Makers of heavy parts need a machine that lifts, turns and places loads at several stations, because one fixed hoist or two people can't do it all day. We want a floor-standing six-axis industrial robot arm for two-shift work. It is delivered with its floor mounting for a concrete floor. The first customers also want it to sweep up spilled plastic granules, so it comes with a bought broom (handle 24 mm across) and the means to hold it.

Drives, controller and emergency-stop circuit stand in a separate cabinet, which supplies 400 V motor power, 24 V and a data line. When power fails, the arm must hold its load and keep its position count. A fitter must be able to free one joint at a time. Oil must not drip, and cables must be replaceable with the oil left in.

We have a general machine shop with turning, milling, gear cutting, grinding, sheet work, welding and painting. Foundries, forges, moulders, extruders, plastics shops, and suppliers of drives, bearings and electronics are within reach.

| Target | Value |
|---|---|
| Load, centred at the tool face | 150 kg |
| Reach, base axis to wrist centre | 2.2 m |
| Joint speeds, base to tool | 100, 90, 90, 150, 120, 190 °/s |
| Base turn | at least ±150° |
| Elbow travel | at least 220° |
| Forearm roll and tool turn | at least ±270° each |
| Repeatability | 0.1 mm |
| Tool face | ISO 9409-1-160-11-M12 |
| Mass with floor mounting and broom | at most 1,500 kg |
| Floor space of the fixed part, without cables | at most 1.3 × 1.1 m |
| Safety | ISO 10218-1 |
| Volume | 500 a year |
| Works cost | at most €30,000 |

---

**What full stretch asks of the shoulder**

The links are 320 mm out to the shoulder, 975 mm to the elbow, then 200 mm up and 887 mm along to the wrist centre. Reach is 320 + 975 + √(200² + 887²) = 2,204 mm. The tool face lies 200 mm further out.

At dead stretch the load alone puts 150 × 9.81 × 2.084 = 3,070 Nm on the shoulder. The arm's links add about 4,080 Nm by estimated masses, so the total is about 7,145 Nm. Each kilogram at the wrist centre costs 9.81 × 1.884 = 18.5 Nm there. This moment drives most choices.

| Choice | Taken | Weighed against it | Why that loses |
|---|---|---|---|
| Holding the shoulder | 42 Nm motor, 200:1, no balancer | Gas spring for half the moment: 3,570 Nm / 0.2 m = 18 kN | Halves the motor's load, but adds 18 kN pivots, a wearing part and cost |
| Driving the elbow | Motor and reducer at the elbow | Motor at the shoulder with a parallel bar; saves 70 kg × 9.81 × 0.975 m = 670 Nm | The linkage reaches dead centre within 180°; 220° is wanted |
| Driving roll and tilt | Spur gears | Two more cycloidal reducers, one hollow | Less play, but two more precision units; the cost aim decides |
| Wrist castings | Aluminium | Ductile iron | About 2.6 times the mass where it costs most |

**Six joints, motor against load**

Axes 1, 2, 3 and 6 use bought cycloidal reducers, whose own bearings are the joint bearings.

| Axis | Worst steady load, Nm | Ratio | Motor × ratio before losses, Nm | Joint rating, Nm | Motor rpm, needed / rated |
|---|---|---|---|---|---|
| 1 | none | 35 × 128/24 = 187 | 3,730 | 3,100 | 3,111 / 3,200 |
| 2 | 7,145 | 200 | 8,400 | 7,000 | 3,000 / 3,000 |
| 3 | about 2,400 | 185 | 4,810 | 3,700 | 2,775 / 3,000 |
| 4 | about 310 | 88/13 × 104/14 = 50.3 | 805 | 760 | 1,257 / 2,500 |
| 5 | about 310 | 47/16 × 90/29 × 104/14 = 67.7 | 1,083 | 900 | 1,354 / 2,500 |
| 6 | none if centred | 126 | 504 | 410 | 3,990 / 4,000 |

Axis 1 only accelerates. With about 1,700 kg·m² at full stretch, its 7,800 Nm peak reaches 100°/s in roughly 0.4 s. Its bearing pair also carries about 9.1 kNm of tilting, which the reducer's supplier must confirm.

The shoulder joint must pass a 17,500 Nm peak. Sixteen M16 screws on a 144 mm radius hold 16 × 75 kN × 0.15 × 0.144 m = 26 kNm by friction. The input key sees 87.5 Nm / 16 mm over 3 × 46 mm, which is 40 MPa.

The forearm turns on two taper roller bearings about 335 mm apart. The overhung load puts about 6 kN on the rear one. A ground spacer sets their preload.

**A clear way for the cables**

The harness rises through a 90 mm bore on axis 1 and goes through the hollow forearm on axis 4. A fixed tube in axis 1, the forearm shaft itself and their lip seals keep it out of the oil. It lies loose there, so each cable twists by itself: 170° over 490 mm is 350°/m, and 300° over 690 mm is 435°/m. The cable is rated for 540°/m. From the frame to the elbow, clamps hold it outside the castings.

Only the tool motor's two short leads cross axis 5. They pass through a plastic bush and end at sockets under a cover.

**Stopping, and staying put**

Every motor has a spring brake. A board in the connection box has one release button for each joint, sunk in a guard. A freed shoulder or elbow drops, so the arm must be slung first; a warning at the buttons isn't in the model yet. A second board reads the resolvers and counts turns on a battery.

Axes 1, 2, 3 and 5 meet solid stops or buffers just past their ranges. Axes 4 and 6 make more than a turn, so the controller limits them. The motor's peak alone puts 7,800 Nm / 0.276 m = 28 kN on the axis 1 stop pin, so it is a solid 40 mm bar let 125 mm into the frame. A hit at full speed and reach brings ½ × 1,700 × 1.75² = 2.6 kJ. The bar springs back from only about 46 kN × 0.4 mm / 2 = 9 J, so it will bend. How far has to be worked out, then tested; if bar or lug can't bear it, axis 1 needs a damper.

**Standing on concrete**

The base bolts to a 910 × 950 × 50.8 mm steel plate with eight seats milled into one plane. Eight M20 bonded anchors hold the plate. A 17,500 Nm tipping moment pulls about 17,500 / (4 × 0.83 m) = 5.3 kN on each of the four far anchors, which are rated 50 kN.

**How 500 a year shapes the pieces**

Sand casting suits this volume: patterns and cores are cheap enough, and large dies would not pay back. It asks for 1.5° of draft and 3 mm of stock on machined faces.

| Pieces | Material | Process |
|---|---|---|
| Base, frame, lower arm, elbow housing, both forearm lengths | ductile iron | sand cast, machined |
| Wrist fork, tilt housing, gear and cable covers, motor cap | aluminium A356 | sand cast, machined |
| Gears and pinion shafts | 16MnCr5 | hobbed, case-hardened, seats ground |
| Turning disc, trunnion, stop pin | 42CrMo4 | turned |
| Cable tube, guide sleeves, preload spacer | C45 | turned |
| Brackets, cable guard and shelves, button guard | S235 | laser cut, bent or rolled where needed |
| Floor plate | S235 | flame cut, milled |
| Connection box, connector plate, lid | galvanised DX51D | laser cut; box and plate bent |
| Zero-mark plates | stainless 304 | laser cut |
| Cable funnel, lead bush | acetal | turned |
| Broom holder | aluminium 6061-T6 | turned, cross-drilled |
| Gaskets | gasket paper, foam | laser cut |
| Two circuit boards | FR4 | placed, soldered |

The lower arm is hollow with 12 mm walls. Windows let a wrench reach the screws inside it. The forearm shaft is two bolted lengths of 275 and 280 mm, so each is bored short and stiff.

Tooth flanks are as hobbed so far. Grinding them after hardening would cut wrist play, but it adds an operation on every wrist gear. I left it out for cost, and repeatability suffers, so it has to come back in.

Motors, reducers, bearings, seals, buffers, clamps, connectors and the broom are bought.

**Putting it together**

1. Screw reducer 1 and its gear into the frame, and lower them over the cable tube onto the base.
2. Fit the connection box, motor 1, reducer 2, motor 2 and the lower arm.
3. Build the wrist on a bench, slide its tube into the elbow housing, and fit the preload spacer.
4. Mesh the roll gear and its countershaft from the side, and put them in together. Close the gear cover, fit reducer 3 and both motors, and hang the upper arm on the lower arm.
5. Lay the harness, fit the covers, bolt the robot to its plate and mount the broom.

For service, motors unplug and the harness comes out without opening a gear case. Drain couplings serve axes 1 and 2.

**Check against the brief**

| Target | Verdict |
|---|---|
| 150 kg at full reach | Missed at dead stretch by about 2% of torque, or 7 kg of load: 7,145 Nm against 7,000 Nm continuous. The motor holds it with 36 of its 42 Nm, but losses in the reducer eat into that margin when it lifts; the reducer has none. The shoulder needs a 200:1 reducer rated about 8,000 Nm, since a tenth more arm than estimated makes 7,145 + 408 = 7,553 Nm, and a stronger motor too if lifting over a shift overheats this one; both add mass and cost |
| Reach 2.2 m | Met: 2,204 mm |
| Joint speeds | Met on rated motor speed: 103, 90, 97, 298, 221, 190°/s against 100, 90, 90, 150, 120, 190°/s; axes 1, 2 and 6 have less than 3% in reserve |
| Base, elbow, roll and tool travel | Met: ±170°, 250°, ±300°, ±300° against ±150°, 220°, ±270°, ±270° |
| Repeatability 0.1 mm | Missed when the wrist load changes side: an estimated 5.5′ on axis 5 × 200 mm = 0.32 mm. To be tested under steady load. With the wrist bent, axis 4 adds its own play. Axis 1 has no steady load to close its play: 0.2 mm in the turn gears / 160 mm / 35 × 2,404 mm = 0.09 mm, before the reducer's own. The wrist's flanks must be ground, and its gears and the turn gears paired, until all axes together let the tool face move by at most 0.1 mm, also with the aluminium fork warm; if a trial wrist shows more, axes 4 and 5 need cycloidal reducers |
| Tool face | Met: eleven M12 holes and a 12 mm pin hole on a 160 mm circle, round a 100 mm recess |
| Broom held | Met: a holder on the tool face has a 24.5 mm cross hole and two set screws |
| Mass 1,500 kg | Met: the pieces add up to about 1,330 kg by estimate |
| Floor space | Met: 1.11 × 0.95 m against 1.3 × 1.1 m, over plate and power plug |
| Holding and position without power; joint release | Provided for, but no brake torque is specified yet: the shoulder's must be at least 7,145 / 200 = 36 Nm; to be tested |
| No oil drips; two-shift duty | To be tested, once the life of reducers, gears, bearings and twisted cables is worked out |
| Cables replaceable with oil in | Met for the harness; missed for the tool motor's two leads, which come with that motor. It must be ordered with sockets under its cap instead; the room for the plugs has to be worked out |
| ISO 10218-1 | To be assessed with the cabinet, after impact tests of the stops |
| Works cost €30,000 | Not costed; quotes and shop hours at 500 a year are needed before release. No balancer and spur gears in the wrist serve it; the changes above add to it |

Three weak spots come from my own choices and stay open. Leaving out the balancer leaves no room for more mass on the upper arm. Spur gears give the wrist its play. With all six motors at rated current at once, the cables of motors 2 and 5 would run above what they bear in the bundle, so the duty cycle must stay below that. Both cables need thicker cores, sized for that current or for a stronger shoulder motor's; whether the clamps and bores still take them has to be worked out.

**Still open: hot cables, a strained shoulder, a loose wrist**

The model that follows has none of the six changes yet: shoulder reducer, wrist flanks and turn gears, tool motor sockets, cable cores, brake torques, warning at the release buttons. All six hold up release: the cores because an overheated cable can start a fire, the others because the brief's targets hang on them.

design.py (build123d, millimetres) builds the pieces and their assembly, and ends with product, the parts list, where each made piece names the folder of its shop programs. Its other words: bodies: what moves as one, the first standing still; joins: how the copies of a body hold; joints: a tree, each at 0 in the pose drawn; couples: gears, screws, belts and cables; order: each copy with the way it comes from, and how far; show: about six seconds of the product at work; stands: false if it is held, hung or bolted down; mounted: what a wall, door or bench holds; yearly: how many are made in a year; spec: the ratings, loads, sizes and flows of such a product; drives: what moves each axis; tools: tool points with their payload; harnesses: wires and cables with their ends, holds and runs, cut to length. Part 1 of 5:

FILE: design.py
"""Six-axis industrial arm, 150 kg at 2.2 m, on its floor plate and holding a broom."""

import functools
import math
from typing import NamedTuple

from build123d import *


UP, DOWN, FRONT, REAR, LEFT, RIGHT = (0, 0, 1), (0, 0, -1), (1, 0, 0), (-1, 0, 0), (0, 1, 0), (0, -1, 0)


class Gear(NamedTuple):
    """backlash: what comes off the thickness of this gear's teeth."""
    module: float
    teeth: int
    shift: float
    backlash: float

    @property
    def radius(self):
        return self.module * self.teeth / 2

    @property
    def tip(self):
        return self.radius + self.module * (1 + self.shift)


class Motor(NamedTuple):
    """A servo motor with its flange face on z = 0 and its shaft along +z. iron: rotor and stator across, as shares of the size. stack: its ends, as shares of the length."""
    name: str
    size: float
    length: float
    pilot: float
    circle: float
    screw: int
    shaft: tuple
    bearing: tuple
    kg: float
    iron: tuple = (0.49, 0.84)
    stack: tuple = (0.13, 0.6)

    @property
    def rotor_radius(self):
        return self.iron[0] * self.size / 2

    @property
    def stator_radius(self):
        return self.iron[1] * self.size / 2

    @property
    def air_gap(self):
        return self.size / 200

    @property
    def flange(self):
        return self.size / 10

    @property
    def shield(self):
        return max(self.flange, self.bearing[2] - 1)

    @property
    def seal(self):
        return MOTOR_SEALS[self.shaft[0]]

    @property
    def seal_floor(self):
        return self.bearing[2] - self.shield + MOTOR_SEAL_GAP

    @property
    def ring(self):
        return self.circle / 2, (45, 135, 225, 315)


class Holes(NamedTuple):
    """Holes from spots on a face that looks along up. kind: drill, tap or ream. over: metal above the spots. fine: the pitch, if not coarse."""
    name: str
    kind: str
    spots: list
    up: tuple
    d: float
    depth: float
    over: float = 0.0
    fine: float = 0.0

    @property
    def pitch(self):
        return self.fine or PITCH.get(self.d, 0)

    @property
    def drill(self):
        return {"drill": self.d, "ream": round(self.d) - 0.2, "tap": self.d - self.fine if self.fine else TAP_DRILL.get(self.d)}[self.kind]

    @property
    def drill_depth(self):
        return self.depth + {"drill": 0, "ream": 2, "tap": 2 * self.pitch}[self.kind]


class Spotfaces(NamedTuple):
    """Flat floors for screw heads at the spots."""
    name: str
    spots: list
    up: tuple
    d: float
    height: float


class Seat(NamedTuple):
    """A round face or bore with its floor at at. cored: the opening that is there already. fit: to size H7, with a lead-in."""
    name: str
    at: tuple
    up: tuple
    d: float
    height: float
    cored: float = 0.0
    fit: bool = False


class Flat(NamedTuple):
    """A faced pad or rim between two opposite corners."""
    name: str
    low: tuple
    high: tuple
    up: tuple


class BackFace(NamedTuple):
    """A square motor pad that is faced from behind, through its pilot bore; up is the side of the bore."""
    name: str
    at: tuple
    up: tuple


class Mark(NamedTuple):
    """An engraved line between two points of a face."""
    name: str
    start: tuple
    end: tuple
    up: tuple


class Bracket(NamedTuple):
    """Plate bent once: the foot lies on z = 0 toward -y, the blade stands with its outside on y = 0. The blade's corners count from the bend."""
    sheet: float
    bend: float
    foot: list
    blade: list
    holes: list
    screw: int

    @property
    def edge(self):
        return self.sheet + self.bend

    @property
    def ends(self):
        return self.blade[-1][0], self.blade[0][0]


def steps(count, first=0.0):
    return tuple(first + 360 * k / count for k in range(count))


def polar(radius, angle):
    return radius * math.cos(math.radians(angle)), radius * math.sin(math.radians(angle))


def pinned(radius, count, pins):
    """A screw circle in which pins take the places at those angles: the screws, the pins."""
    return (radius, tuple(a for a in steps(count) if a not in pins)), (radius, pins)


def ring(pattern, centre, axis):
    """The spots of a screw circle (radius, angles) round an axis."""
    plane = Plane.YZ if axis[0] else Plane.XZ if axis[1] else Plane.XY
    return [tuple(plane.from_local_coords(polar(pattern[0], a)) + Vector(centre)) for a in pattern[1]]


def mirrored(half):
    """An outline from its half on the positive side of the second coordinate."""
    return [*half, *[(p[0], -p[1], *p[2:]) for p in reversed(half) if p[1]]]


# ---------------------------------------------------------------- axes

SHOULDER_X, SHOULDER_Z = 320, 680
LOWER_ARM = 975
ELBOW_OFFSET = 200
FOREARM = 887
FLANGE_X = 200
POSE = (71, 49.5, -41, 90, 88, -98.5)
RANGES = ((-170, 170), (-65, 140), (-180, 70), (-300, 300), (-130, 130), (-300, 300))
SPEEDS = (100, 90, 90, 150, 120, 190)
PAYLOAD = 150

# ---------------------------------------------------------------- shop sizes

STOCK = 3
DRAFT = 1.5
LEAD_IN = 0.8
PLATE_BREAK, LID_BREAK = 0.5, 0.3  # chamfers that break the cut edges of the floor plate and the box lid
PLAY = 0.02  # a side, off a pilot
WIDE_PLAY = 0.05  # a side, off a large pilot
TIGHT = 0.01  # a side, on a pressed shaft
PIN_GRIP, CUP_GRIP, WIDE_GRIP = 0.02, 0.05, 0.1  # off the diameter of a dowel hole, of a small cup's seat, of a large cup's or a seal's seat
PLUG = (16, 1.5, 12)  # oil plugs: thread, pitch, length
PLUG_SEAT = (26, 1.5)  # the spot face for a plug's seal, DIN 3852: across, deep
SEAL_LEAD = (3, 6)  # the cone that leads a shaft into a lip seal, DIN 3760: rise, length
GASKET, FOAM, FOAM_GAP = 0.5, 3, 2  # gasket paper; foam as cut and as squeezed
MARK_DEPTH = 0.5
PITCH = {3: 0.5, 4: 0.7, 5: 0.8, 6: 1.0, 8: 1.25, 10: 1.5, 12: 1.75, 16: 2.0, 20: 2.5, 24: 3.0}
TAP_DRILL = {3: 2.5, 4: 3.3, 5: 4.2, 6: 5.0, 8: 6.8, 10: 8.5, 12: 10.2, 16: 14.0, 20: 17.5, 24: 21.0}
CLEAR = {3: 3.4, 4: 4.5, 5: 5.5, 6: 6.6, 8: 9.0, 10: 11.0, 12: 13.5, 16: 17.5, 20: 22.0, 24: 25.0}
HEAD = {3: 5.5, 4: 7, 5: 8.5, 6: 10, 8: 13, 10: 16, 12: 18, 16: 24, 20: 30, 24: 36}
HEX_KEY = {3: 2.5, 4: 3, 5: 4, 6: 5, 8: 6, 10: 8, 12: 10, 16: 14, 20: 17, 24: 19}

# ---------------------------------------------------------------- motors, gears and bearings

MOTOR_1 = Motor("AC servo motor 20 Nm 3200 rpm 400 V with 24 V brake, resolver and oil seal", 180, 228, 114.3, 200, 12, (32, 61), (32, 58, 13), 19)
MOTOR_2 = Motor("AC servo motor 42 Nm 3000 rpm 400 V, finned, with 24 V brake, resolver and oil seal", 180, 343, 114.3, 200, 12, (32, 77), (32, 58, 13), 39, (0.58, 0.91), (0.11, 0.61))
MOTOR_3 = Motor("AC servo motor 26 Nm 3000 rpm 400 V with 24 V brake, resolver and oil seal", 180, 300, 114.3, 200, 12, (32, 77), (32, 58, 13), 24)
MOTOR_45 = Motor("AC servo motor 16 Nm 2500 rpm 400 V with 24 V brake, resolver and oil seal", 130, 245, 110, 145, 8, (30, 31), (30, 72, 19), 12, (0.58, 0.91))  # on 6306 bearings, for the overhung pinion
MOTOR_6 = Motor("AC servo motor 4 Nm 4000 rpm 400 V with 24 V brake, resolver and oil seal", 90, 180, 80, 100, 6, (16, 30), (17, 35, 8), 4.6)
MOTOR_PILOT = 5
MOTOR_SEALS, MOTOR_SEAL_GAP = {32: (32, 47, 7), 30: (30, 47, 7), 16: (16, 30, 5)}, 2  # lip seals that keep the gear oil out of the motors, by shaft; from the front bearing
MOTOR_PAD = (134, 34.5)  # across, corner radius

PINION_1, CENTRE_GEAR = Gear(2.5, 24, 0, 0.1), Gear(2.5, 128, 0, 0.1)
# The wrist's teeth are drawn as hobbed, with 0.14 to 0.18 of play in a mesh. Growth in the quench takes 0.03 to 0.11 of it, run-out and centre distance 0.05 at most.
MOTOR_PINION, FIRST_WHEEL = Gear(1.5, 14, 0.4, 0.04), Gear(1.5, 104, -0.4, 0.1)
OUTPUT_PINION, ROLL_GEAR = Gear(3, 13, 0.3, 0.04), Gear(3, 88, -0.3, 0.14)
MIDDLE_PINION, SECOND_WHEEL = Gear(2, 29, 0, 0.05), Gear(2, 90, 0, 0.11)
TILT_PINION, TILT_GEAR = Gear(4, 16, 0.25, 0.05), Gear(4, 47, -0.25, 0.12)
REDUCTION = {1: 35, 2: 200, 3: 185, 6: 126}

SHAFT_BEARING = (20, 42, 15)  # 32004: bore, outside, width
REAR_BEARING = (110, 150, 25)  # 32922
FRONT_BEARING = (150, 210, 38)  # 32930
TILT_BEARING = (100, 140, 25)  # 32920
TUBE_SEAL, FRONT_SEAL, REAR_SEAL, TILT_SEAL = (100, 120, 12), (180, 215, 15), (120, 140, 13), (100, 120, 7.5)
SHAFT_SHIM, TILT_SHIM = (36, 41.8, 0.5), (100.2, 120, 1)  # their thickness is picked to set the preload
CAGE_ROOM, TILT_CAGE_ROOM = (SHAFT_SHIM[0], 2), (131, 5)  # across and deep, behind the cup of a shaft bearing and of a tilt bearing
SHAFT_BOSS = 72  # round a shaft bearing's seat in a cover
# The press fits of the wheels carry the peak torque; the keys back them up.
FIRST_HUB, SECOND_HUB, FIRST_WHEEL_WIDTH = (32, 24, 56), (50, 24), 16  # bore, length, outside
KEY, LONG_KEY, PINION_1_KEY, SMALL_KEY = (10, 8, 22), (10, 8, 56), (8, 7, 22), (5, 5, 20)  # DIN 6885 A: width, height, length
# A draw screw holds the input gears of reducers 2 and 3 and the pinions of motors 1, 4 and 5 against their shafts: thread, length, how far it goes in
INPUT_SCREW, PINION_1_SCREW, PINION_SCREW = (12, 100, 26), (10, 25, 19), (8, 80, 20)
# The turn pinion slides onto its key, and a washer sunk into it clamps it against the shaft's shoulder, so that no motor bearing takes a press's force.
PINION_1_HUB, PINION_1_WASHER, PINION_1_SHOULDER = (28, 27, 48), (10.5, 35, 5), 35  # bore, its length, outside; bore, outside, thickness; from the motor's face
ROLL_SHAFT_LENGTH, TILT_SHAFT_LENGTH = 89, 93
OUTPUT_WHEEL_AT, MIDDLE_WHEEL_AT, TILT_WHEEL_AT = 49, 16, 53
OUTPUT_KEY, MIDDLE_KEY, TILT_KEY = ((hub[0], KEY, at + hub[1] / 2) for hub, at in ((FIRST_HUB, OUTPUT_WHEEL_AT), (FIRST_HUB, MIDDLE_WHEEL_AT), (SECOND_HUB, TILT_WHEEL_AT)))
HUB_PIN, TILT_PIN = (8, 24), (12, 32)  # spring pins ISO 8752, half in each piece
# A round dowel locates each gear cover, and its pilot the holder. A diamond pin clocks each, and takes up 0.11 and 0.06 each way in the distance to it.
COVER_PIN, TOOL_PIN = (6, 16, 10, 1), (12, 24, 14, 2)  # across, long, pressed in, width of the diamond's lands
TAIL_O_RING, HUB_O_RING, O_RING_STEP = (106, 2), (90, 2), (2.7, 1.6)  # the step that they lie in: wide, deep

# ---------------------------------------------------------------- screw circles: radius, angles

CENTRE = (0, (0,))
BASE_RING = (400, tuple(d + s for d in steps(4, 45) for s in (-7.5, 7.5)))
SLEEVE_RING = (400, (127.5, 307.5))
CARRIER_1_RING = (120, steps(12, 15))
CARRIER_1_DOWEL = (120, (180,))  # it lines up the oil port with the base's drain
CASE_1_RING = (208, steps(16, 11.25))
CENTRE_GEAR_RING = (86, steps(8))
CASE_2_RING = (183, steps(32))
SHOULDER_RING = (144, (63, 81, 99, 117, *range(171, 370, 18)))
CASE_3_RING = (151, steps(24, 7.5))
ELBOW_RING = (109, (*range(-15, 196, 15), *range(240, 301, 15)))
ROLL_GEAR_RING, ROLL_GEAR_PINS = pinned(46.5, 16, steps(4))
TAIL_RING = (64, steps(16))  # the forearm tube is bolted together from two lengths that the lathe can bore
TAIL_PINS = (TAIL_RING[0], steps(2, 11.25))
FORK_RING = (101, steps(12, 15))
FORK_DOWEL = (101, (90,))
FUNNEL_RING = (68.5, steps(3, 90))
TILT_GEAR_RING, TILT_GEAR_PINS = (37, steps(12)), (20, steps(3, 15))
TRUNNION_RING, JACK_RING = (40, steps(6)), (55, steps(2, 90))  # screws in the jack holes push the cone off
CASE_6_RING = (77, steps(12, 15))
CAP_RING = (73, (25, 155, 205, 335))
DISC_RING, DISC_PINS = pinned(38, 12, (0, 150))  # the disc fits one way round only
TOOL_RING = (80, steps(12)[1:])  # ISO 9409-1-160-11-M12
TOOL_DOWEL = (80, (0,))
HOLDER_RING = (80, (30, 150, 210, 330))

# ---------------------------------------------------------------- floor plate and base (z = 0 on the seats of the feet)

PLATE = (910, 950, 50.8)
PLATE_SEAT, PLATE_TOP = 68, 4  # the eight seats are milled into one plane: across, deep
FLOOR = PLATE_TOP - PLATE[2]
LEVELLING_HOLES = [(435, 0), (0, 455), (-435, 0), (0, -455)]
ANCHORS = [(sx * x, sy * y) for sx in (1, -1) for sy in (1, -1) for x, y in ((412, 352), (337, 427))]
SLEEVE = (25, 35, 24)  # bore, outside, length
BASE_FLOOR, BASE_TOP, NECK_UNDERSIDE = 10, 215, 181
DRUM = [(0, BASE_FLOOR), (350, BASE_FLOOR), (346, 165, 8), (220, 168, 22), (196, 198, 15), (194, BASE_TOP + STOCK), (0, BASE_TOP + STOCK)]
DRUM_ROOM = [(0, -30), (338, -30), (333, 152, 14), (178, 154, 10), (160, NECK_UNDERSIDE - STOCK, 8), (48, NECK_UNDERSIDE - STOCK, 16), (46, 260), (0, 260)]
FOOT = [(140, 250, 10), (186, 380, 12), (380, 380, 28), (380, 186, 12), (250, 140, 10)]
FOOT_TOP, FOOT_SEAT, FOOT_PAD = 34, 32, 62
FOOT_RIB = ((28, [(154, 270, 6), (191, 374, 7), (213, 374, 7), (177, 270, 6)]), (159, [(158, 270, 6), (178, 326, 6), (193, 326, 6), (173, 270, 6)]))
POCKET = [(224, -88, 18), (420, -108, 18), (420, 108, 18), (224, 88, 18)]
POCKET_FLOOR, BASE_WALL = 48, 14
STOP_PAD = [(258, -19, 5), (336, -19, 5), (336, 19, 5), (258, 19, 5)]
FOOT_HOLES = [(radius, steps(4, 45)) for radius in (447, 495)]
STOP_PAD_ANGLES, STOP_PAD_TOP = [s * a for s in (1, -1) for a in range(27, 138, 15)], 177
TUNNEL_X, TUNNEL_HALF, TUNNEL_TOP = -385, 200, 186
STOP_RADIUS, STOP_LUG_TOP = 276, 240
DRAIN = (216, 0, 197)
RIM_NOTCHES = (344, (-90, 0, 90))
OIL_PORT, PORT_O_RING, TUBE_O_RING = (120, 8.5), (10, 2), (110, 3)  # the port's distance from axis 1 and its bore
CARRIER_1_PILOT, CARRIER_PIN = (180, 6), (12, 40, 20, 2)  # the diamond pin enters 14 ahead of the pilot
TUBE_FOOT, TUBE_SPIGOT, TUBE_O_RING_Z = BASE_TOP - CARRIER_1_PILOT[1] - 1, 8, 225  # pilot and tube flange stay 1 clear, so the carrier bears on its face alone
BASE_CLAMP = (-345, 0, 126)

BOX_SHEET, BOX_BEND, BOX_FLOOR, BOX_REAR, BOX_HALF = 1.9, 2, 12, -580, 290
BOX_EDGE = BOX_SHEET + BOX_BEND
BOX_MOUTH, SEAM = BOX_REAR + BOX_SHEET + FOAM_GAP, 0.2  # the corners close to a seam that is run with sealant; their reliefs in the floor drain the box
BOX_PLAN = mirrored([(TUNNEL_X - BOX_EDGE, 226), (-440, BOX_HALF - BOX_EDGE), (BOX_MOUTH + BOX_EDGE, BOX_HALF - BOX_EDGE)])
BOX_HEIGHT = TUNNEL_TOP - BOX_FLOOR
BOX_WALLS, PANEL_LIP, PANEL_HALF = (BOX_HEIGHT, BOX_HEIGHT, 27, BOX_HEIGHT, BOX_HEIGHT, BOX_HEIGHT), 30, BOX_HALF + 4
BOX_WINDOW = (150, 48, 148)  # half width, sill and top of the way into the base
PANEL_SCREWS = [(BOX_REAR, y, 29) for y in (255, 85, -85, -255)]
BOX_SCREWS = [(TUNNEL_X, y, z) for y in (183, -183) for z in (34, 150)]
LID_FRONT, LID_REAR, LID_Z = [(-355, 194, 3), (-384, 194), (-384, 230, 3), (-438, PANEL_HALF, 3)], -625, TUNNEL_TOP + FOAM_GAP
FOAM_WINDOW = mirrored([(-394, 220), (-445, BOX_HALF - 10), (BOX_REAR - 4, BOX_HALF - 10)])
LID_FRONT_SCREWS = [(-368, y, TUNNEL_TOP) for y in (182, 0, -182)]
LID_REAR_SCREWS = [(-598, y, TUNNEL_TOP) for y in (262, 0, -262)]
POWER_SOCKET, SIGNAL_SOCKET = (BOX_REAR, -180, 128), (BOX_REAR, -180, 64)
POWER_WINDOW, SIGNAL_HOLE, SOCKET_INSERT, HOOD_SEAT, HOOD_END = (86, 36), 20, 12, 16, 76
HOOD_RING = (52, steps(2))
HOOD_SCREWS = ring(HOOD_RING, (0, 0, HOOD_SEAT), UP)
EARTH_SCREW = (TUNNEL_X, -183, 104)
POWER_SCREWS = [(BOX_REAR, POWER_SOCKET[1] + y, POWER_SOCKET[2] + z) for y in (51.5, -51.5) for z in (16, -16)]  # size 16 B housing
STANDOFF, BOARD_THICK = 10, 1.6
BRAKE_BOARD, BRAKE_BOARD_AT = (140, 90), (BOX_REAR + STANDOFF, -20, 113)
MEASURE_BOARD, MEASURE_BOARD_AT = (170, 120), (BOX_REAR + STANDOFF, 170, 100)
BUTTONS, BUTTON_HOLE = [(-50 + 20 * k, 31) for k in range(6)], 9  # on the brake board
BUTTON_GUARD, BUTTON_WELL, BUTTON_GUARD_HOLES = (174, 30, 7.94), 14, (-78, 78)  # each button lies 6 deep in a well that only a fingertip enters
BUTTON_GUARD_AT = (BOX_REAR, BRAKE_BOARD_AT[1], BRAKE_BOARD_AT[2] + BUTTONS[0][1])
BUTTON_GUARD_SCREWS = [(BOX_REAR, BUTTON_GUARD_AT[1] + u, BUTTON_GUARD_AT[2]) for u in BUTTON_GUARD_HOLES]
BATTERY, BATTERY_PAD = (66, 68, 35), (50, 25, 3)  # two D cells
BATTERY_AT = (-470, 215, BOX_FLOOR + BOX_SHEET + BATTERY_PAD[2])

REST = Bracket(9.53, 12, [(-35, -74), (35, -74)], [(35, 0), (35, 22, 20), (-62, 72, 40), (-62, 150, 8), (-112, 150, 8), (-112, 52, 60), (-35, 12, 6), (-35, 0)], [(-18, -60), (18, -60)], 10)
REST_PLANE, REST_DAMPER = Plane((-317, 168, TUNNEL_TOP)), (-87, 0, 146)
HARNESS_BRACKET = Bracket(7.94, 10, [(-40, -59, 8), (40, -59, 8)], [(40, 0), (40, 50, 8), (-40, 50, 8), (-40, 0)], [(-25, -45), (25, -45)], 8)
HARNESS_PLANE = Plane((TUNNEL_X - BOX_SHEET - HARNESS_BRACKET.sheet, 0, BASE_CLAMP[2]), x_dir=RIGHT, z_dir=FRONT)
# The earth bracket shares the harness bracket's screws, and carries the screen clamp and the earth bar
EARTH_BRACKET = Bracket(7.94, 10, [(-50, -67, 8), (50, -67, 8)], [(50, 0), (50, 62, 8), (-50, 62, 8), (-50, 0)], [(-25, -53), (25, -53)], 8)
SCREEN_CLAMP = (-456, 0, 118)
EARTH_PLANE = Plane((HARNESS_PLANE.origin.X, 0, SCREEN_CLAMP[2]), x_dir=LEFT, z_dir=REAR)
EARTH_BAR, EARTH_BAR_AT = (94, 9, 9), (-426, 0, SCREEN_CLAMP[2] + EARTH_BRACKET.sheet)
EARTH_WAYS, EARTH_BAR_HOLES = [7 * k - 31.5 for k in range(10)], (-41, 41)
EARTH_BAR_SCREWS = [tuple(Vector(EARTH_BAR_AT) + (0, u, 0)) for u in EARTH_BAR_HOLES]
EARTH_STUD, PLATE_STUD, LID_STUD = (5, 12), (BOX_REAR, -250, 70), (-480, -150, LID_Z + BOX_SHEET)  # flush on the outside
GASKET_STOP = (6.4, 10, FOAM_GAP)  # a steel ring in the foam round each screw
DAMPER, SHOULDER_DAMPER = (40, 18, (0,)), (70, 25, (-18, 18))  # long, thick, its screws
DAMPER_WIDTH, DAMPER_SEAT = 40, 5

# ---------------------------------------------------------------- frame (axis 1 at the origin)

FRAME_FACE, FRAME_NOSE, CHAMBER_TOP = 290, 325, 383
CASE_1 = (370, 35, 28)  # pilot, its length, flange
FRAME_RING = [(0, FRAME_FACE - STOCK), (245, FRAME_FACE - STOCK), (245, 343, 14), (206, 358, 8), (204, 400, 10), (0, 409)]
MOTOR_1_AT = (-(PINION_1.radius + CENTRE_GEAR.radius), 0, 420)
PEDESTAL_HALF, PEDESTAL_FOOT = 94, 326
DISC_RIM, DISC_BACK, MOTOR_2_FACE, CASE_2_FACE = -35, 60, 88, 4
CASE_2 = (330, 36, 24)
SHOULDER_DISC = [(0, DISC_RIM), (226, DISC_RIM, 6), (228, 0), (226, 40, 10), (207, 44, 5), (204, DISC_BACK, 8), (168, DISC_BACK + 1, 8), (163, MOTOR_2_FACE + STOCK), (0, MOTOR_2_FACE + STOCK)]
SHOULDER_BOWL = [(0, -126), (210, -126), (205, CASE_2_FACE - STOCK), (162, CASE_2_FACE - STOCK), (161, 42), (150, 44), (147, 62, 8), (50, 62), (49, 130), (0, 130)]
# z, rear x, front x, right side at the rear and at the front, left side at the rear and at the front
COLUMN = [(FRAME_NOSE, 60, 332, -214, -92, 150, 80), (362, 52, 360, -196, -97, 128, 80), (420, 46, 406, -150, -100, 96, 79),
          (500, 48, 467, -117, -100, 76, 72), (580, 51, 500, -104, -100, 56, 50), (665, 54, 504, -100, -100, 36, 30)]
COLUMN_ROOM = [(10, 424, 12), (200, 424, 30), (235, 372, 20), (325, 372, 15), (366, 430, 10), (250, 444, 150), (124, 546, 20), (10, 546, 12)]
FRAME_BOSSES = [(300, 374), (192, 384), (190, 480), (398, 466)]
SHOULDER_PLUGS = (132, (90, 30, -30))
SHOULDER_DRAIN = (SHOULDER_X, MOTOR_2_FACE, SHOULDER_Z - SHOULDER_PLUGS[0])
RING_PLUG, PEDESTAL_PLUG = (0, 256, 316), (-222, 98, 384)
SHOULDER_NOTCHES = (90, 0, -60)
SYNC_TOP = 916
GAUGE_HOLE = (SHOULDER_X, 10, SYNC_TOP)  # takes the calibration gauge, and is kept clean by a screw
TRUNK_CLAMP = (0, 29, 640)
STOP_PIN, STOP_PIN_TIP = (40, 135, 125), (30, 55)  # across, free length, let in; its tapered end
STOP_PIN_END = FRAME_NOSE - STOP_PIN[1]
STOP_PIN_BOSS = [(STOP_RADIUS - 34, -34, 30), (STOP_RADIUS + 34, -34, 30), (STOP_RADIUS + 34, 14, 20), (STOP_RADIUS + 14, 60), (STOP_RADIUS - 14, 60), (STOP_RADIUS - 34, 14, 20)]  # a pillar through the column
STOP_PIN_SCREW, STOP_PIN_SPOT = (STOP_RADIUS, 44, 435), (13, 17)  # the mouth of the set screw's thread; the spot that it bears on, across and off the axis
BUFFER, BUFFER_AT = (50, 58, 15), (88, -74, COLUMN[-1][0])  # across, high, M10 stud
STOP_FACE_Y, STOP_WALL = DISC_RIM + 8, 32  # where the face for the shoulder damper ends; the metal behind it
RIM_PAD, RIM_PAD_ANGLES = (233, 50, -27, 5), (145, -28)  # flat pads on the shoulder disc: from the axis, long, from y, to y
CALIBRATION_LUG = [(-222, 296, 4), (-192, 296, 4), (-192, 316, 4), (-222, 316, 4)]
GUARD_RADIUS, GUARD_ANGLES, GUARD_Z, GUARD_SHEET, GUARD_SHELF = 200, (58, 128), (412, 620), 3.04, 7.94
GUARD_SLOT, GUARD_SLOTS = (1.5, 16, 192), [62 + 3 * k for k in range(21)]
GUARD_SCREWS = (172, (72, 114))
FRAME_BRACKET = Bracket(7.94, 10, [(-44, -74, 8), (44, -74, 8), (44, -38, 8), (0, -32)], [(0, 0), (0, 86, 8), (-44, 86, 8), (-44, 0)], [(-27, -54), (27, -54)], 8)
FRAME_BRACKET_PLANE = Plane((0, -224, GUARD_Z[0]), x_dir=REAR, z_dir=UP)
COIL_BRACKET = Bracket(3.04, 3, [(-20, -72, 4), (20, -72, 4)], [(20, 0), (20, 140, 6), (-20, 140, 6), (-20, 0)], [(0, -26), (0, -58)], 6)
COIL_PLANE, COIL_LUG = Plane((46, -152, 528), x_dir=RIGHT, z_dir=REAR), (28, 450, 520, -172)  # the lug that carries it: thick, from z, to z, its end
TIE_MOUNT = (-58, -70, GUARD_Z[0])
FRAME_CLAMP = (22, FRAME_BRACKET_PLANE.origin.Y, 474)

# ---------------------------------------------------------------- lower arm (axis 2 at the origin, along z)

SHOULDER_FLANGE, SHOULDER_FACE, SHOULDER_SEAT = 172, -120, -144
ELBOW_FLANGE, ELBOW_FACE, ELBOW_SEAT = 131, -200, -221
SHOULDER_PILOT, ELBOW_PILOT, ARM_WALL, ARM_STEP = 190, 120, 12, 45
# z, half width, half the outer face, outer face y, inner face y, half the inner face, outer and inner bevel
ARM = [(-130, 150, 99, -232, -128, 118, 50, 16), (20, 149, 99, -241, -126, 114, 52, 17), (170, 142, 97, -254, -122, 90, 52, 26),
       (320, 133, 95, -270, -116, 56, 50, 42), (490, 123, 91, -292, -131, 46, 46, 46), (570, 118, 89, -302, -150, 45, 44, 43),
       (650, 113, 87, -310, -171, 46, 42, 38), (810, 104, 82, -317, -201, 62, 36, 22), (940, 99, 78, -315, -205, 70, 32, 15), (1080, 99, 78, -308, -205, 70, 32, 15)]
SHOULDER_DOME = [(-130, 122), (-215, 112), (-252, 86)]  # y, radius
ELBOW_DOME = [(-210, 93), (-288, 89), (-322, 70)]
ARM_WINDOWS = [(128, 86, 41, -190), (LOWER_ARM - 95, 73, 35, -260)]  # z, half axes, y inside
INNER_WINDOW = (488, 60, 80)
ARM_BOSSES = [(x, y, z) for z, y in ((260, -275), (647, -321)) for x in (54, -54)]
ARM_CLAMPS = [(0, -264, 196), (0, -324, 818)]
ARM_REST = (130, -212, 492)
SHOULDER_BLOCK, ELBOW_BLOCK = (88, BUFFER_AT[1], 234), (62, -168, LOWER_ARM - 200)  # where the front dampers sit
BLOCK_HALF = 23  # from a damper's middle to the edge of its block
BLOCK_GROOVE, SHOULDER_GROOVES, ELBOW_GROOVES = (18, 10), (42,), (31, -31)  # beside the pads of the sync plates: wide, deep; x
ARM_GAUGE_HOLE = (0, SHOULDER_BLOCK[1] + BLOCK_HALF, 214)
OVERRUN = 1.5  # degrees from the end of a range to its damper
# The front of the shoulder block leans, so that its damper meets the frame squarely. Its back lies level as it meets the buffer's tip.
TOE = Plane(Pos(SHOULDER_BLOCK) * Rot(0, 110, 0))
HEEL = Plane(Rot(0, OVERRUN - RANGES[1][0], 0) * Pos(Vector(BUFFER_AT) - (SHOULDER_X, 0, SHOULDER_Z - BUFFER[1])))

# ---------------------------------------------------------------- elbow housing (axis 3 at the origin, axis 4 along x)

MOTOR_3_FACE, CASE_3_FACE = -20, -98
CASE_3 = (266, 30, 22)
ELBOW_PLUGS = (116, (-70, -110))
ELBOW_DISC = [(0, -128), (180, -128, 4), (182, -52, 14), (138, -46, 8), (132, MOTOR_3_FACE - 4, 6), (0, MOTOR_3_FACE - 4)]
ELBOW_BOWL = [(0, -230), (173, -230), (169, CASE_3_FACE - STOCK), (130, CASE_3_FACE - STOCK), (129, -66), (84, -62), (80, -48), (50, -48), (49, 20), (0, 20)]
CASE_SPLIT, CASE_FLOOR, CASE_FRONT, COVER_BACK, COLLAR_FACE = -240, -192, -164, -275, 194
CASE_FACE = CASE_SPLIT + GASKET
BARREL = [(0, -175), (131, -175), (105, -128, 40), (105, 118, 12), (127, 132, 8), (127, 186, 6), (118, COLLAR_FACE + STOCK), (0, COLLAR_FACE + STOCK)]
REAR_BEARING_X, FRONT_BEARING_X, REAR_SEAL_X, FRONT_SEAL_X = -170, 134, -262, 178  # their shoulders
BARREL_ROOM = [(0, -210), (69, -210), (69, -154, 4), (90, -150, 8), (90, -105, 10), (79, -80, 10), (79, 80, 10), (90, 104, 10), (97, 128), (97, 240), (0, 240)]
GEAR_CASE = [(0, 0, 160), (243, -62, 32), (243, 50, 32), (165, 100, 52)]  # circles about axis 4: y, z, radius
CASE_WALL = 20
MOTOR_4_AT = (-154, 197, ELBOW_OFFSET - 19)  # its pad keeps the motor's screws out of the countershaft's seat
COVER_SPOTS = [*[polar(150.5, a) for a in range(90, 271, 30)], (125, -120), (259, -78), (265, 56), (185, 137), (90, 146)]
COVER_DOWELS = [(228, 96), polar(150, 165)]  # the round dowel, beside the countershaft, and the diamond pin
CASE_FIXTURE = [COVER_SPOTS[k] for k in (0, 2, 6, 8, 10)]  # drilled right through, for screws that hold the housing on its cover face while its front seat is cut
COVER_PLUGS = [(-108, 0), (-45, -112)]
COVER_HOLES = [(-78, 95), (-78, -95), (122, 89)]
CASE_LUG, SYNC_LUG = (-232, -178, 290, 348), (0, -118, -188)
COLLAR_HOLE, RIM_BOSS = (156, BARREL[4][0], 15), (-188, -85, -20)  # x, radius and angle about axis 4; the top of a boss behind axis 3
RIB_HALF, RIB_TOP, RIB_HOLES = 58, 332, [(-68, 313), (14, 313)]
LUG_FACE = -182
LUG_RAKE = [(COLLAR_FACE + 2, -60), (COLLAR_FACE + 2, -120), (256, -146), (256, -60)]  # x, y: what the lug leaves free behind its tip
LUG_CREST = [(247, 27, 4), (203, 50, 12), (186, 118, 60), (114, 182, 12), (110, 214, 4)]
TOP_CLAMP, REAR_CLAMP = (78, 0, 310), (-216, 16, 0)
TAIL_END, TUBE_JOINT, TUBE_FLANGE = -214, 55, (305, 330)

# ---------------------------------------------------------------- wrist (axis 4 is x; x = 0 above axis 3)

CHEEK = [(FOREARM, 0, 118), (700, 20, 97), (394, 48, 36), (392, 0, 36), (394, -48, 36), (700, -20, 97)]  # circles: x, z, radius
FORK_GAP, GEAR_SPLIT, CABLE_SPLIT, GEAR_FLOOR, CABLE_FLOOR = 99, -174, 132, -126, 113
GEAR_FACE, GEAR_WALL, SEAL_BOSS = GEAR_SPLIT + GASKET, 16, 89
SEAL_COLLAR = [(0, SEAL_BOSS), (65, SEAL_BOSS, 2), (69, SEAL_BOSS + 4, 2), (76, SEAL_BOSS + 4, 2), (77, FORK_GAP + 4), (0, FORK_GAP + 4)]
FORK_NECK = [(0, TUBE_FLANGE[1] - STOCK), (114, TUBE_FLANGE[1] - STOCK), (114, 358, 6), (100, 372, 20), (74, 480), (0, 480)]
FORK_WAIST = mirrored([(741, 0), (739, 20, 14), (636, 88, 60), (500, 88, 100), (364, 74, 10), (362, 0)])
OUTPUT_SHAFT_X = FOREARM - TILT_GEAR.radius - TILT_PINION.radius
MIDDLE_SHAFT_X = OUTPUT_SHAFT_X - SECOND_WHEEL.radius - MIDDLE_PINION.radius
MOTOR_5_AT = (MIDDLE_SHAFT_X - FIRST_WHEEL.radius - MOTOR_PINION.radius, -94, 0)
SHAFT_END_Y, TILT_BEARING_Y, TILT_SEAL_Y = -114, 104, 91
FORK_WEB, MOTOR_ROOM = -114, (376, -100)  # y of the web; x and y where the room of the motor begins
FORK_CLAMP, WRIST_TIE = (393, -18, 0), (630, CABLE_FLOOR, 80)
# Motor 6 comes with two leads. They run out through the trunnion, and end in sealed sockets on a bracket under the cable cover
LEAD_BRACKET = Bracket(3.04, 3, [(-34, -9), (-70, -9, 3), (-70, -30, 3), (26, -30, 3)], [(26, 0), (26, 30, 4), (-34, 30, 4), (-34, 0)], [(-60, -19.5), (-42, -19.5)], 6)
LEAD_PLANE, LEAD_SOCKET = Plane((768, CABLE_FLOOR, 66), x_dir=UP, z_dir=LEFT), (20, 18)  # a socket's length behind and before its collar
LEAD_SOCKETS = {"Motor": (17, 12), "Resolver": (12, -20)}  # thread, place along the bracket
LEAD_SPOTS = {name: (u, 0, 21) for name, (_, u) in LEAD_SOCKETS.items()}
CHEEK_SPOTS = mirrored([(FOREARM + 109.5, 0), (FOREARM + 48, 98.5), (796, 107.5), (660, 104), (520, 89), (392, 74)])
GEAR_COVER_SPOTS = mirrored([(FOREARM + 109.5, 0), (FOREARM + 61, 91), (850, 109), (750, 108.5), (655, 104), (560, 93.5), (465, 83.5), (368, 56)])
CHEEK_DOWELS = [(702, 108.5), (895, -109)]  # the round dowel, beside the countershafts, and the diamond pin
FORK_FIXTURE = mirrored([(607, 99), (726, 109)])  # screws through both cheeks hold the fork on its gear cover face while its second seat is cut
# Axis 5 stops where the ears of the tilt housing meet two buffers on wedges inside the cheeks
TILT_BUFFER, TILT_BUFFER_AT, TILT_WEDGE = (30, 20, 10), (87, 83), (104, 68.5)  # across, high, M8 stud; along axis 6 and beside it; the same of the wedge's corner
TILT_EARS = (70, 103, 90, 58)  # from x, to x, half width, half height
GEAR_COVER = [(-STOCK, 0), (16, 1), (32, 11), (40, 32)]  # height above the joint face, inset
CABLE_COVER = [(-STOCK, 0), (12, 1), (27, 11), (35, 32)]
COVER_WALL, COVER_SEAT = 6, 9
WRIST_PLUGS = [(x, GEAR_SPLIT - GEAR_COVER[-1][0], z) for x, z in ((495, 50), (700, 66))]  # fill and level; either drains with the cover turned down
COVER_RIDGES, RIDGE_HEIGHT = [(376, 660), (825, 972)], 5
COVER_SLOT, COVER_VENTS = (440, 96, 40), [(742, 36), (742, -36)]

# ---------------------------------------------------------------- tilting body and tool (wrist centre at the origin)

TILT_REAR, TILT_FACE, TILT_SIDE, TILT_RECESS, TILT_HUB, MOTOR_6_FACE = -70, 105, 87, 82, 61, 70
HUB_PILOT = TILT_SEAL[0] - 2 * SEAL_LEAD[0]
CASE_6 = (136, 19, 20)
TILT_BODY = [(0, TILT_REAR - STOCK), (80, TILT_REAR - STOCK), (80, 66, 10), (89, 76, 6), (89, TILT_FACE + STOCK), (0, TILT_FACE + STOCK)]
CAP_LENGTH, CAP_FLANGE = 52, 8
DISC_BACK_X, DISC_SCREW_X, TOOL_RECESS = 170, 183.5, (100, 8)
HOLDER = (190, 72)
HOLDER_SCREW_X, BROOM_X, HANDLE = 215, 246, 24
BROOM_UP, BROOM_DOWN, BROOM_HEAD, BRISTLES = 560, 1360, (290, 56, 26), 72
SET_SCREWS = (45, -45)

# With an axis at zero, two marks stand in line: notched plates on axes 1 to 3, engraved lines on axes 4 and 6, cast ribs on axis 5.
SYNC_PLATE, SYNC_HOLES = (30, 16, 1.52), (-9, 9)
# body, middle, up, the way of the notch
SYNC_PLACES = [("base", (-STOP_RADIUS, 0, STOP_LUG_TOP), UP, REAR), ("frame", (MOTOR_1_AT[0] - PEDESTAL_HALF, 0, PEDESTAL_FOOT + 8), REAR, DOWN),
               ("frame", (SHOULDER_X, -16, SYNC_TOP), UP, RIGHT), ("lower arm", (0, SHOULDER_BLOCK[1] + BLOCK_HALF - 1, 248), LEFT, DOWN),
               ("lower arm", (0, ELBOW_BLOCK[1] + BLOCK_HALF - 1, ELBOW_BLOCK[2]), LEFT, UP), ("elbow", SYNC_LUG, DOWN, RIGHT)]

# DIN 3015 clamps by bundle: length, height, screw spacing, screw length
TRUNK, SCREENS, ARM_BUNDLE, WRIST_BUNDLE = 33.7, 30, 25, 16
CLAMPS = {TRUNK: (71, 58, 52, 65), **dict.fromkeys((SCREENS, ARM_BUNDLE), (59, 42, 40, 50)), WRIST_BUNDLE: (50, 36, 33, 45)}
CLAMP_WIDTH = 30

# ---------------------------------------------------------------- turned pieces: (radius, z), the outside first

JOURNAL, FIRST_SEAT, SECOND_SEAT = SHAFT_BEARING[0] / 2 + TIGHT, FIRST_HUB[0] / 2 + 3 * TIGHT, SECOND_HUB[0] / 2 + 4 * TIGHT
TILT_JOURNAL, FRONT_JOURNAL, REAR_JOURNAL = TILT_BEARING[0] / 2 + 2 * TIGHT, FRONT_BEARING[0] / 2 + 2.5 * TIGHT, REAR_BEARING[0] / 2 + 2.5 * TIGHT


def stepped(outside, inside=(), edge=0.5):
    """A turned section from steps (radius, from z, to z), with the outer corners and the bore's mouths chamfered. A cone joins steps that don't meet."""
    def side(rows, way):
        points = []
        for k, (r, low, high) in enumerate(rows):
            before, after = (rows[j] if 0 <= j < len(rows) else (r - way * 9, high, low) for j in (k - 1, k + 1))
            if low < high:
                points += [(r - way * edge, low), (r, low + edge)] if way * (r - before[0]) > 2 * edge and before[2] == low else [(r, low)]
            points += [(r, high - edge), (r - way * edge, high)] if way * (r - after[0]) > 2 * edge and after[1] == high > low else [(r, high)]
        return points
    return side(outside, 1), side(inside, -1) if inside else [(0, outside[0][1]), (0, outside[-1][2])]


GUIDE_SLEEVE = stepped([(SLEEVE[1] / 2 - PLAY, 0, SLEEVE[2])], [(SLEEVE[0] / 2, 0, SLEEVE[2])], 1)
CABLE_TUBE_TOP, TUBE_TRACK, TUBE_LAND = 201, TUBE_SEAL[0] / 2, TUBE_O_RING[0] / 2  # the reducer passes the seal's track 5 clear, and a cone leads it onto the O-ring's land
CABLE_TUBE = stepped([(TUBE_TRACK + 3 * TIGHT, -TUBE_SPIGOT, 0), (61, 0, 5), (TUBE_LAND, 5, 22), (TUBE_TRACK + 1, 40, 40), (TUBE_TRACK, 40, CABLE_TUBE_TOP - SEAL_LEAD[1]),
                      (TUBE_TRACK - SEAL_LEAD[0], CABLE_TUBE_TOP, CABLE_TUBE_TOP)], [(45, -TUBE_SPIGOT, CABLE_TUBE_TOP)], 1)
STOP_PIN_SECTION = stepped([(STOP_PIN_TIP[0] / 2, 0, 0), (STOP_PIN[0] / 2 - 2 * WIDE_PLAY, STOP_PIN_TIP[1], STOP_PIN[1] + STOP_PIN[2])], edge=1)
PINION_1_TEETH, CENTRE_GEAR_WIDTH, CENTRE_GEAR_BORE, CENTRE_GEAR_Z = (14, 42), 25, 140, 345
PINION_1_SECTION = stepped([(PINION_1_HUB[2] / 2, 0, PINION_1_TEETH[0]), (PINION_1.tip, *PINION_1_TEETH)],
                           [(PINION_1_HUB[0] / 2, 0, PINION_1_HUB[1]), (PINION_1_WASHER[1] / 2 + 0.5, PINION_1_HUB[1], PINION_1_TEETH[1])])
PINION_SHANK = 18  # as thick as the roots of the teeth, which it runs into without a step; the motor's shaft is ordered with this bore to H6
MOTOR_PINION_TEETH, OUTPUT_TEETH, MIDDLE_TEETH, TILT_PINION_TEETH, ROLL_TEETH, TILT_TEETH = (32, 60), (17, OUTPUT_WHEEL_AT), (51, 77), (16, TILT_WHEEL_AT), (0, 30), (49, 83)
MOTOR_PINION_SECTION = (stepped([(PINION_SHANK / 2 + 2 * TIGHT, 0, MOTOR_PINION_TEETH[0]), (MOTOR_PINION.tip, 35.5, MOTOR_PINION_TEETH[1])])[0], [(CLEAR[PINION_SCREW[0]] / 2, z) for z in (0, MOTOR_PINION_TEETH[1])])
FIRST_WHEEL_SECTION = stepped([(FIRST_WHEEL.tip, 0, FIRST_WHEEL_WIDTH), (FIRST_HUB[2] / 2, FIRST_WHEEL_WIDTH, FIRST_HUB[1])], [(FIRST_HUB[0] / 2, 0, FIRST_HUB[1])])
SECOND_WHEEL_SECTION = stepped([(SECOND_WHEEL.tip, 0, SECOND_HUB[1])], [(SECOND_HUB[0] / 2, 0, SECOND_HUB[1])])
OUTPUT_SHAFT_SECTION = stepped([(JOURNAL, 0, 15), (14, 15, 17), (OUTPUT_PINION.tip, *OUTPUT_TEETH), (FIRST_SEAT, OUTPUT_WHEEL_AT, 74), (JOURNAL, 74, ROLL_SHAFT_LENGTH)])
MIDDLE_SHAFT_SECTION = stepped([(JOURNAL, 0, 15), (FIRST_SEAT, 15, 40), (20, 40, 51), (MIDDLE_PINION.tip, *MIDDLE_TEETH), (14, 77, 78), (JOURNAL, 78, TILT_SHAFT_LENGTH)])
TILT_SHAFT_SECTION = stepped([(JOURNAL, 0, 15), (14, 15, 16), (TILT_PINION.tip, *TILT_PINION_TEETH), (SECOND_SEAT, TILT_WHEEL_AT, 77), (14, 77, 78), (JOURNAL, 78, TILT_SHAFT_LENGTH)])
ROLL_GEAR_WEB, ROLL_GEAR_END, TILT_GEAR_WEB, TRUNNION_WEB, TRUNNION_LENGTH, TRUNNION_END, TRUNNION_BORE = 16, 53, 69, 43, 47, 55, 62
ROLL_GEAR_SECTION = stepped([(68, -6, 0), (ROLL_GEAR.tip, *ROLL_TEETH), (REAR_SEAL[0] / 2, ROLL_TEETH[1], ROLL_GEAR_END - SEAL_LEAD[1]), (REAR_SEAL[0] / 2 - SEAL_LEAD[0], ROLL_GEAR_END, ROLL_GEAR_END)],
                            [(REAR_JOURNAL + PLAY, -6, 0), (38, 0, ROLL_GEAR_WEB), (54.5, ROLL_GEAR_WEB, ROLL_GEAR_END)])
HUB_SPIGOT, HUB_CONE = HUB_PILOT / 2 - PLAY, TILT_SIDE - TILT_RECESS
TILT_GEAR_SECTION = stepped([(HUB_PILOT / 2 - O_RING_STEP[0], 0, O_RING_STEP[1]), (HUB_SPIGOT, O_RING_STEP[1], HUB_CONE), (TILT_JOURNAL, HUB_CONE + SEAL_LEAD[1], TRUNNION_LENGTH),
                             (57, TRUNNION_LENGTH, TILT_TEETH[0]), (TILT_GEAR.tip, *TILT_TEETH)])
TRUNNION_SECTION = stepped([(HUB_SPIGOT, 0, HUB_CONE), (TILT_JOURNAL, HUB_CONE + SEAL_LEAD[1], TRUNNION_LENGTH + TILT_SHIM[2]), (69.5, TRUNNION_LENGTH + TILT_SHIM[2], TRUNNION_END)],
                           [(TRUNNION_BORE / 2, 0, TRUNNION_END)], 1)  # its collar keeps the grease in

BUSH_SEAT = TRUNNION_BORE / 2 + 4 * TIGHT
LEAD_BUSH_SECTION = stepped([(BUSH_SEAT, -32, 0), (32.5, 0, 3)])[0], [(26, -32), (26, -2), (27, 0.5), (28.5, 2), (31, 3)]  # keeps the leads off the steel
SPACER_SECTION = stepped([(62, 0, 13)], [(55.1, 0, 13)])  # its length is ground to suit its two bearings, and sets the preload of axis 4
TAIL_FLANGE, TUBE_BORE = 12, TAIL_O_RING[0] / 2
TAIL_SECTION = stepped([(REAR_BEARING[0] / 2 - O_RING_STEP[0], TAIL_END, TAIL_END + O_RING_STEP[1]), (REAR_JOURNAL, TAIL_END + O_RING_STEP[1], TUBE_JOINT - TAIL_FLANGE),
                        (73, TUBE_JOINT - TAIL_FLANGE, TUBE_JOINT), (TUBE_BORE - PLAY, TUBE_JOINT, TUBE_JOINT + 6)], [(38, TAIL_END, TUBE_JOINT + 6)])
TUBE_STEP, TUBE_ROOM = 188, 80
TUBE_CORE = (64, 86, 97)  # cored out under the front bearing: radius, and where its cone starts and ends
TUBE_SECTION = stepped([(74.5, TUBE_JOINT, 130), (FRONT_JOURNAL, 131, 172), (87.5, 172, 172), (FRONT_SEAL[0] / 2, 176.5, TUBE_FLANGE[0]), (114, *TUBE_FLANGE), (85 - WIDE_PLAY, TUBE_FLANGE[1], 335)],
                       [(TUBE_BORE, TUBE_JOINT, TUBE_CORE[1]), (TUBE_CORE[0], TUBE_CORE[2], TUBE_STEP), (TUBE_ROOM, TUBE_STEP, 335)], 1)
TUBE_SECTION[1][:2] = [(TUBE_BORE + wide, TUBE_JOINT + deep) for wide, deep in ((O_RING_STEP[0], 0), O_RING_STEP, (0, O_RING_STEP[1]))]  # the step for the O-ring
TUBE_PLUG = (222, FRONT_SEAL[0] / 2, 0)
FUNNEL_FLANGE = 7
FUNNEL_SECTION = ([(35, -85), (36, -84), (36, -34), (52, -12), (52, -6), (60.8, -6), (60.8, 0), (75, 0), (75, FUNNEL_FLANGE - 1), (74, FUNNEL_FLANGE)],
                  [(31, -85), (31, -33), (47, -10), (55, 4), (58, FUNNEL_FLANGE)])
DISC_SECTION = ([(62, DISC_BACK_X), (100, 180), (100, FLANGE_X - 1), (99, FLANGE_X)],
                stepped([(100, DISC_BACK_X, FLANGE_X)], [(20, DISC_BACK_X, FLANGE_X - TOOL_RECESS[1]), (TOOL_RECESS[0] / 2, FLANGE_X - TOOL_RECESS[1], FLANGE_X)])[1])
HOLDER_SECTION = stepped([(TOOL_RECESS[0] / 2 - PLAY, FLANGE_X - 6, FLANGE_X), (HOLDER[0] / 2, FLANGE_X, FLANGE_X + HOLDER[1])], edge=1)


def countershaft_4():
    """Where the countershaft of axis 4 meshes with both the motor and the roll gear: y, z."""
    y, z = MOTOR_4_AT[1], MOTOR_4_AT[2] - ELBOW_OFFSET
    far, near, span = ROLL_GEAR.radius + OUTPUT_PINION.radius, FIRST_WHEEL.radius + MOTOR_PINION.radius, math.hypot(y, z)
    y, z = polar(far, math.degrees(math.atan2(z, y) + math.acos((far**2 + span**2 - near**2) / (2 * far * span))))
    return y, z + ELBOW_OFFSET


COUNTERSHAFT = countershaft_4()
COUNTERSHAFT_X = (-261, -261 + ROLL_SHAFT_LENGTH)


def shifted(spots, way, distance):
    return [tuple(Vector(p) + Vector(way) * distance) for p in spots]


def clamp_spots(bundle, at, across):
    return [tuple(Vector(at) + Vector(across) * (s * CLAMPS[bundle][2] / 2)) for s in (1, -1)]


def bracket_spots(bracket, plane, z=0.0):
    """The screw holes of a bracket's foot, z above its underside."""
    return [tuple(plane.from_local_coords((x, y, z))) for x, y in bracket.holes]


def clamp_holes(bracket, plane, spots):
    return [Holes("cable clamp", "tap", [tuple(plane.to_local_coords(Vector(p))) for p in spots], LEFT, 6, bracket.sheet + 3)]


def plug_ports(name, spots, up, depth=PLUG[2] + 4):
    """Spot faces sunk into the surface at the spots, and the threads under them."""
    floors = shifted(spots, up, -PLUG_SEAT[1])
    return [Spotfaces(f"seats of {name}", floors, up, *PLUG_SEAT), Holes(name, "tap", floors, up, PLUG[0], depth, 0, PLUG[1])]


def shaft_seat(cup_at, up, height, shim=0.0):
    """The seat of a shaft bearing's cup and shim, with room for the cage behind them."""
    floor, = shifted([cup_at], up, -shim)
    return [Seat("shaft bearing", floor, up, SHAFT_BEARING[1] - CUP_GRIP, height + shim, 0, True), Seat("cage room", *shifted([floor], up, -CAGE_ROOM[1]), up, *CAGE_ROOM)]


def ridge_tops(levels, joint, side):
    y = joint + side * (levels[-1][0] + RIDGE_HEIGHT)
    return Flat("ridges", (COVER_RIDGES[0][0], y, -80), (COVER_RIDGES[1][1], y, 80), (0, side, 0))


def lightening(radius, count, width):
    return Holes("lightening", "drill", ring((radius, steps(count, 180 / count)), (0, 0, 0), UP), DOWN, 25, width + 1)


def sync_spots(at, up, notch):
    return [tuple(Vector(at) + Vector(notch).cross(Vector(up)) * u) for u in SYNC_HOLES]


def sync_holes(body):
    return [Holes("sync plates", "tap", sync_spots(at, up, notch), up, 4, 8) for on, at, up, notch in SYNC_PLACES if on == body]


def at_tilt_stop(end, along, y, across):
    """Where a point beside axis 6 lies in the fork when axis 5 is at that end (1 or -1) of its travel."""
    x, z = beside_arm(end * (RANGES[4][1] + OVERRUN), along, end * across)
    return FOREARM + x, y, z


def beside_arm(angle, along, offset):
    """A point beside an arm that points at that angle from +x toward +z; offset is anticlockwise."""
    (ax, az), (ox, oz) = polar(along, angle), polar(offset, angle + 90)
    return ax + ox, az + oz


def at_shoulder_stop(along, behind=0.0):
    """x and z in the frame of a point on or behind its stop face, counted outward from the middle of the shoulder damper."""
    x, _, z = TOE.from_local_coords((-along, 0, SHOULDER_DAMPER[1] + behind)).rotate(Axis.Y, RANGES[1][1] + OVERRUN)
    return SHOULDER_X + x, SHOULDER_Z + z


def on_shoulder(y):
    return SHOULDER_X, y, SHOULDER_Z


def on_elbow(y):
    return 0, y, LOWER_ARM


def on_roll(x):
    return x, 0, ELBOW_OFFSET


def on_case(spots, x):
    return [(x, y, z + ELBOW_OFFSET) for y, z in spots]


def on_side(spots, y):
    return [(x, y, z) for x, z in spots]


def corners(size, inset=5):
    return [(sx * (size[0] / 2 - inset), sy * (size[1] / 2 - inset)) for sx in (1, 0, -1) for sy in (1, -1)]


def on_board(at, spots):
    return [(at[0], at[1] + u, at[2] + v) for u, v in spots]


HARNESS_SCREWS = bracket_spots(HARNESS_BRACKET, HARNESS_PLANE, HARNESS_BRACKET.sheet + BOX_SHEET)
FRAME_BRACKET_SCREWS = bracket_spots(FRAME_BRACKET, FRAME_BRACKET_PLANE)
BOARD_STANDOFFS = on_board(BRAKE_BOARD_AT, corners(BRAKE_BOARD)) + on_board(MEASURE_BOARD_AT, corners(MEASURE_BOARD))
SHOULDER_DAMPER_SCREWS, TOE_UP = [tuple(TOE.from_local_coords((u, 0, 0))) for u in SHOULDER_DAMPER[2]], tuple(TOE.z_dir)
WEDGE_FACE = TILT_EARS[3] + TILT_BUFFER[1]
# body, spot, up
TILT_BUFFER_PLACES = [("forearm", at_tilt_stop(end, TILT_BUFFER_AT[0], side * TILT_BUFFER_AT[1], WEDGE_FACE), tuple(Vector(at_tilt_stop(end, 0, 0, -1)) - (FOREARM, 0, 0)))
                      for end in (1, -1) for side in (1, -1)]

# ---------------------------------------------------------------- machined features

PLATE_CUTS = [
    Holes("base bolts", "tap", ring(BASE_RING, (0, 0, 0), UP), UP, 24, 7 - FLOOR),
    Holes("anchors", "drill", [(x, y, PLATE_TOP) for x, y in ANCHORS], UP, CLEAR[20], PLATE[2] + 1),
    Holes("levelling screws", "tap", [(x, y, PLATE_TOP) for x, y in LEVELLING_HOLES], UP, 16, PLATE[2] + 5),
    *[Seat("foot seat", p, UP, PLATE_SEAT, PLATE_TOP) for p in ring(BASE_RING, (0, 0, 0), UP)],
    *[Seat("guide sleeve", p, UP, SLEEVE[1], SLEEVE[2] / 2, 0, True) for p in ring(SLEEVE_RING, (0, 0, -SLEEVE[2] / 2), UP)],
]
FRAME_BRACKET_CUTS = clamp_holes(FRAME_BRACKET, FRAME_BRACKET_PLANE, clamp_spots(ARM_BUNDLE, FRAME_CLAMP, UP))
HARNESS_BRACKET_CUTS = clamp_holes(HARNESS_BRACKET, HARNESS_PLANE, clamp_spots(TRUNK, BASE_CLAMP, LEFT))
EARTH_BRACKET_CUTS = [*clamp_holes(EARTH_BRACKET, EARTH_PLANE, clamp_spots(SCREENS, SCREEN_CLAMP, LEFT)),
                      Holes("earth bar", "tap", [tuple(EARTH_PLANE.to_local_coords(Vector(p))) for p in shifted(EARTH_BAR_SCREWS, DOWN, EARTH_BRACKET.sheet)], LEFT, 4, EARTH_BRACKET.sheet + 2)]
LEAD_BRACKET_CUTS = [Holes("sockets", "drill", [LEAD_SPOTS[name]], LEFT, d + 0.5, LEAD_BRACKET.sheet + 1) for name, (d, _) in LEAD_SOCKETS.items()]
REST_CUTS = [Holes("damper", "tap", [REST_DAMPER], LEFT, 8, REST.sheet + 3)]
BUTTON_GUARD_CUTS = [Holes("screws", "drill", [(u, 0, BUTTON_GUARD[2]) for u in BUTTON_GUARD_HOLES], UP, CLEAR[4], BUTTON_GUARD[2] + 1)]
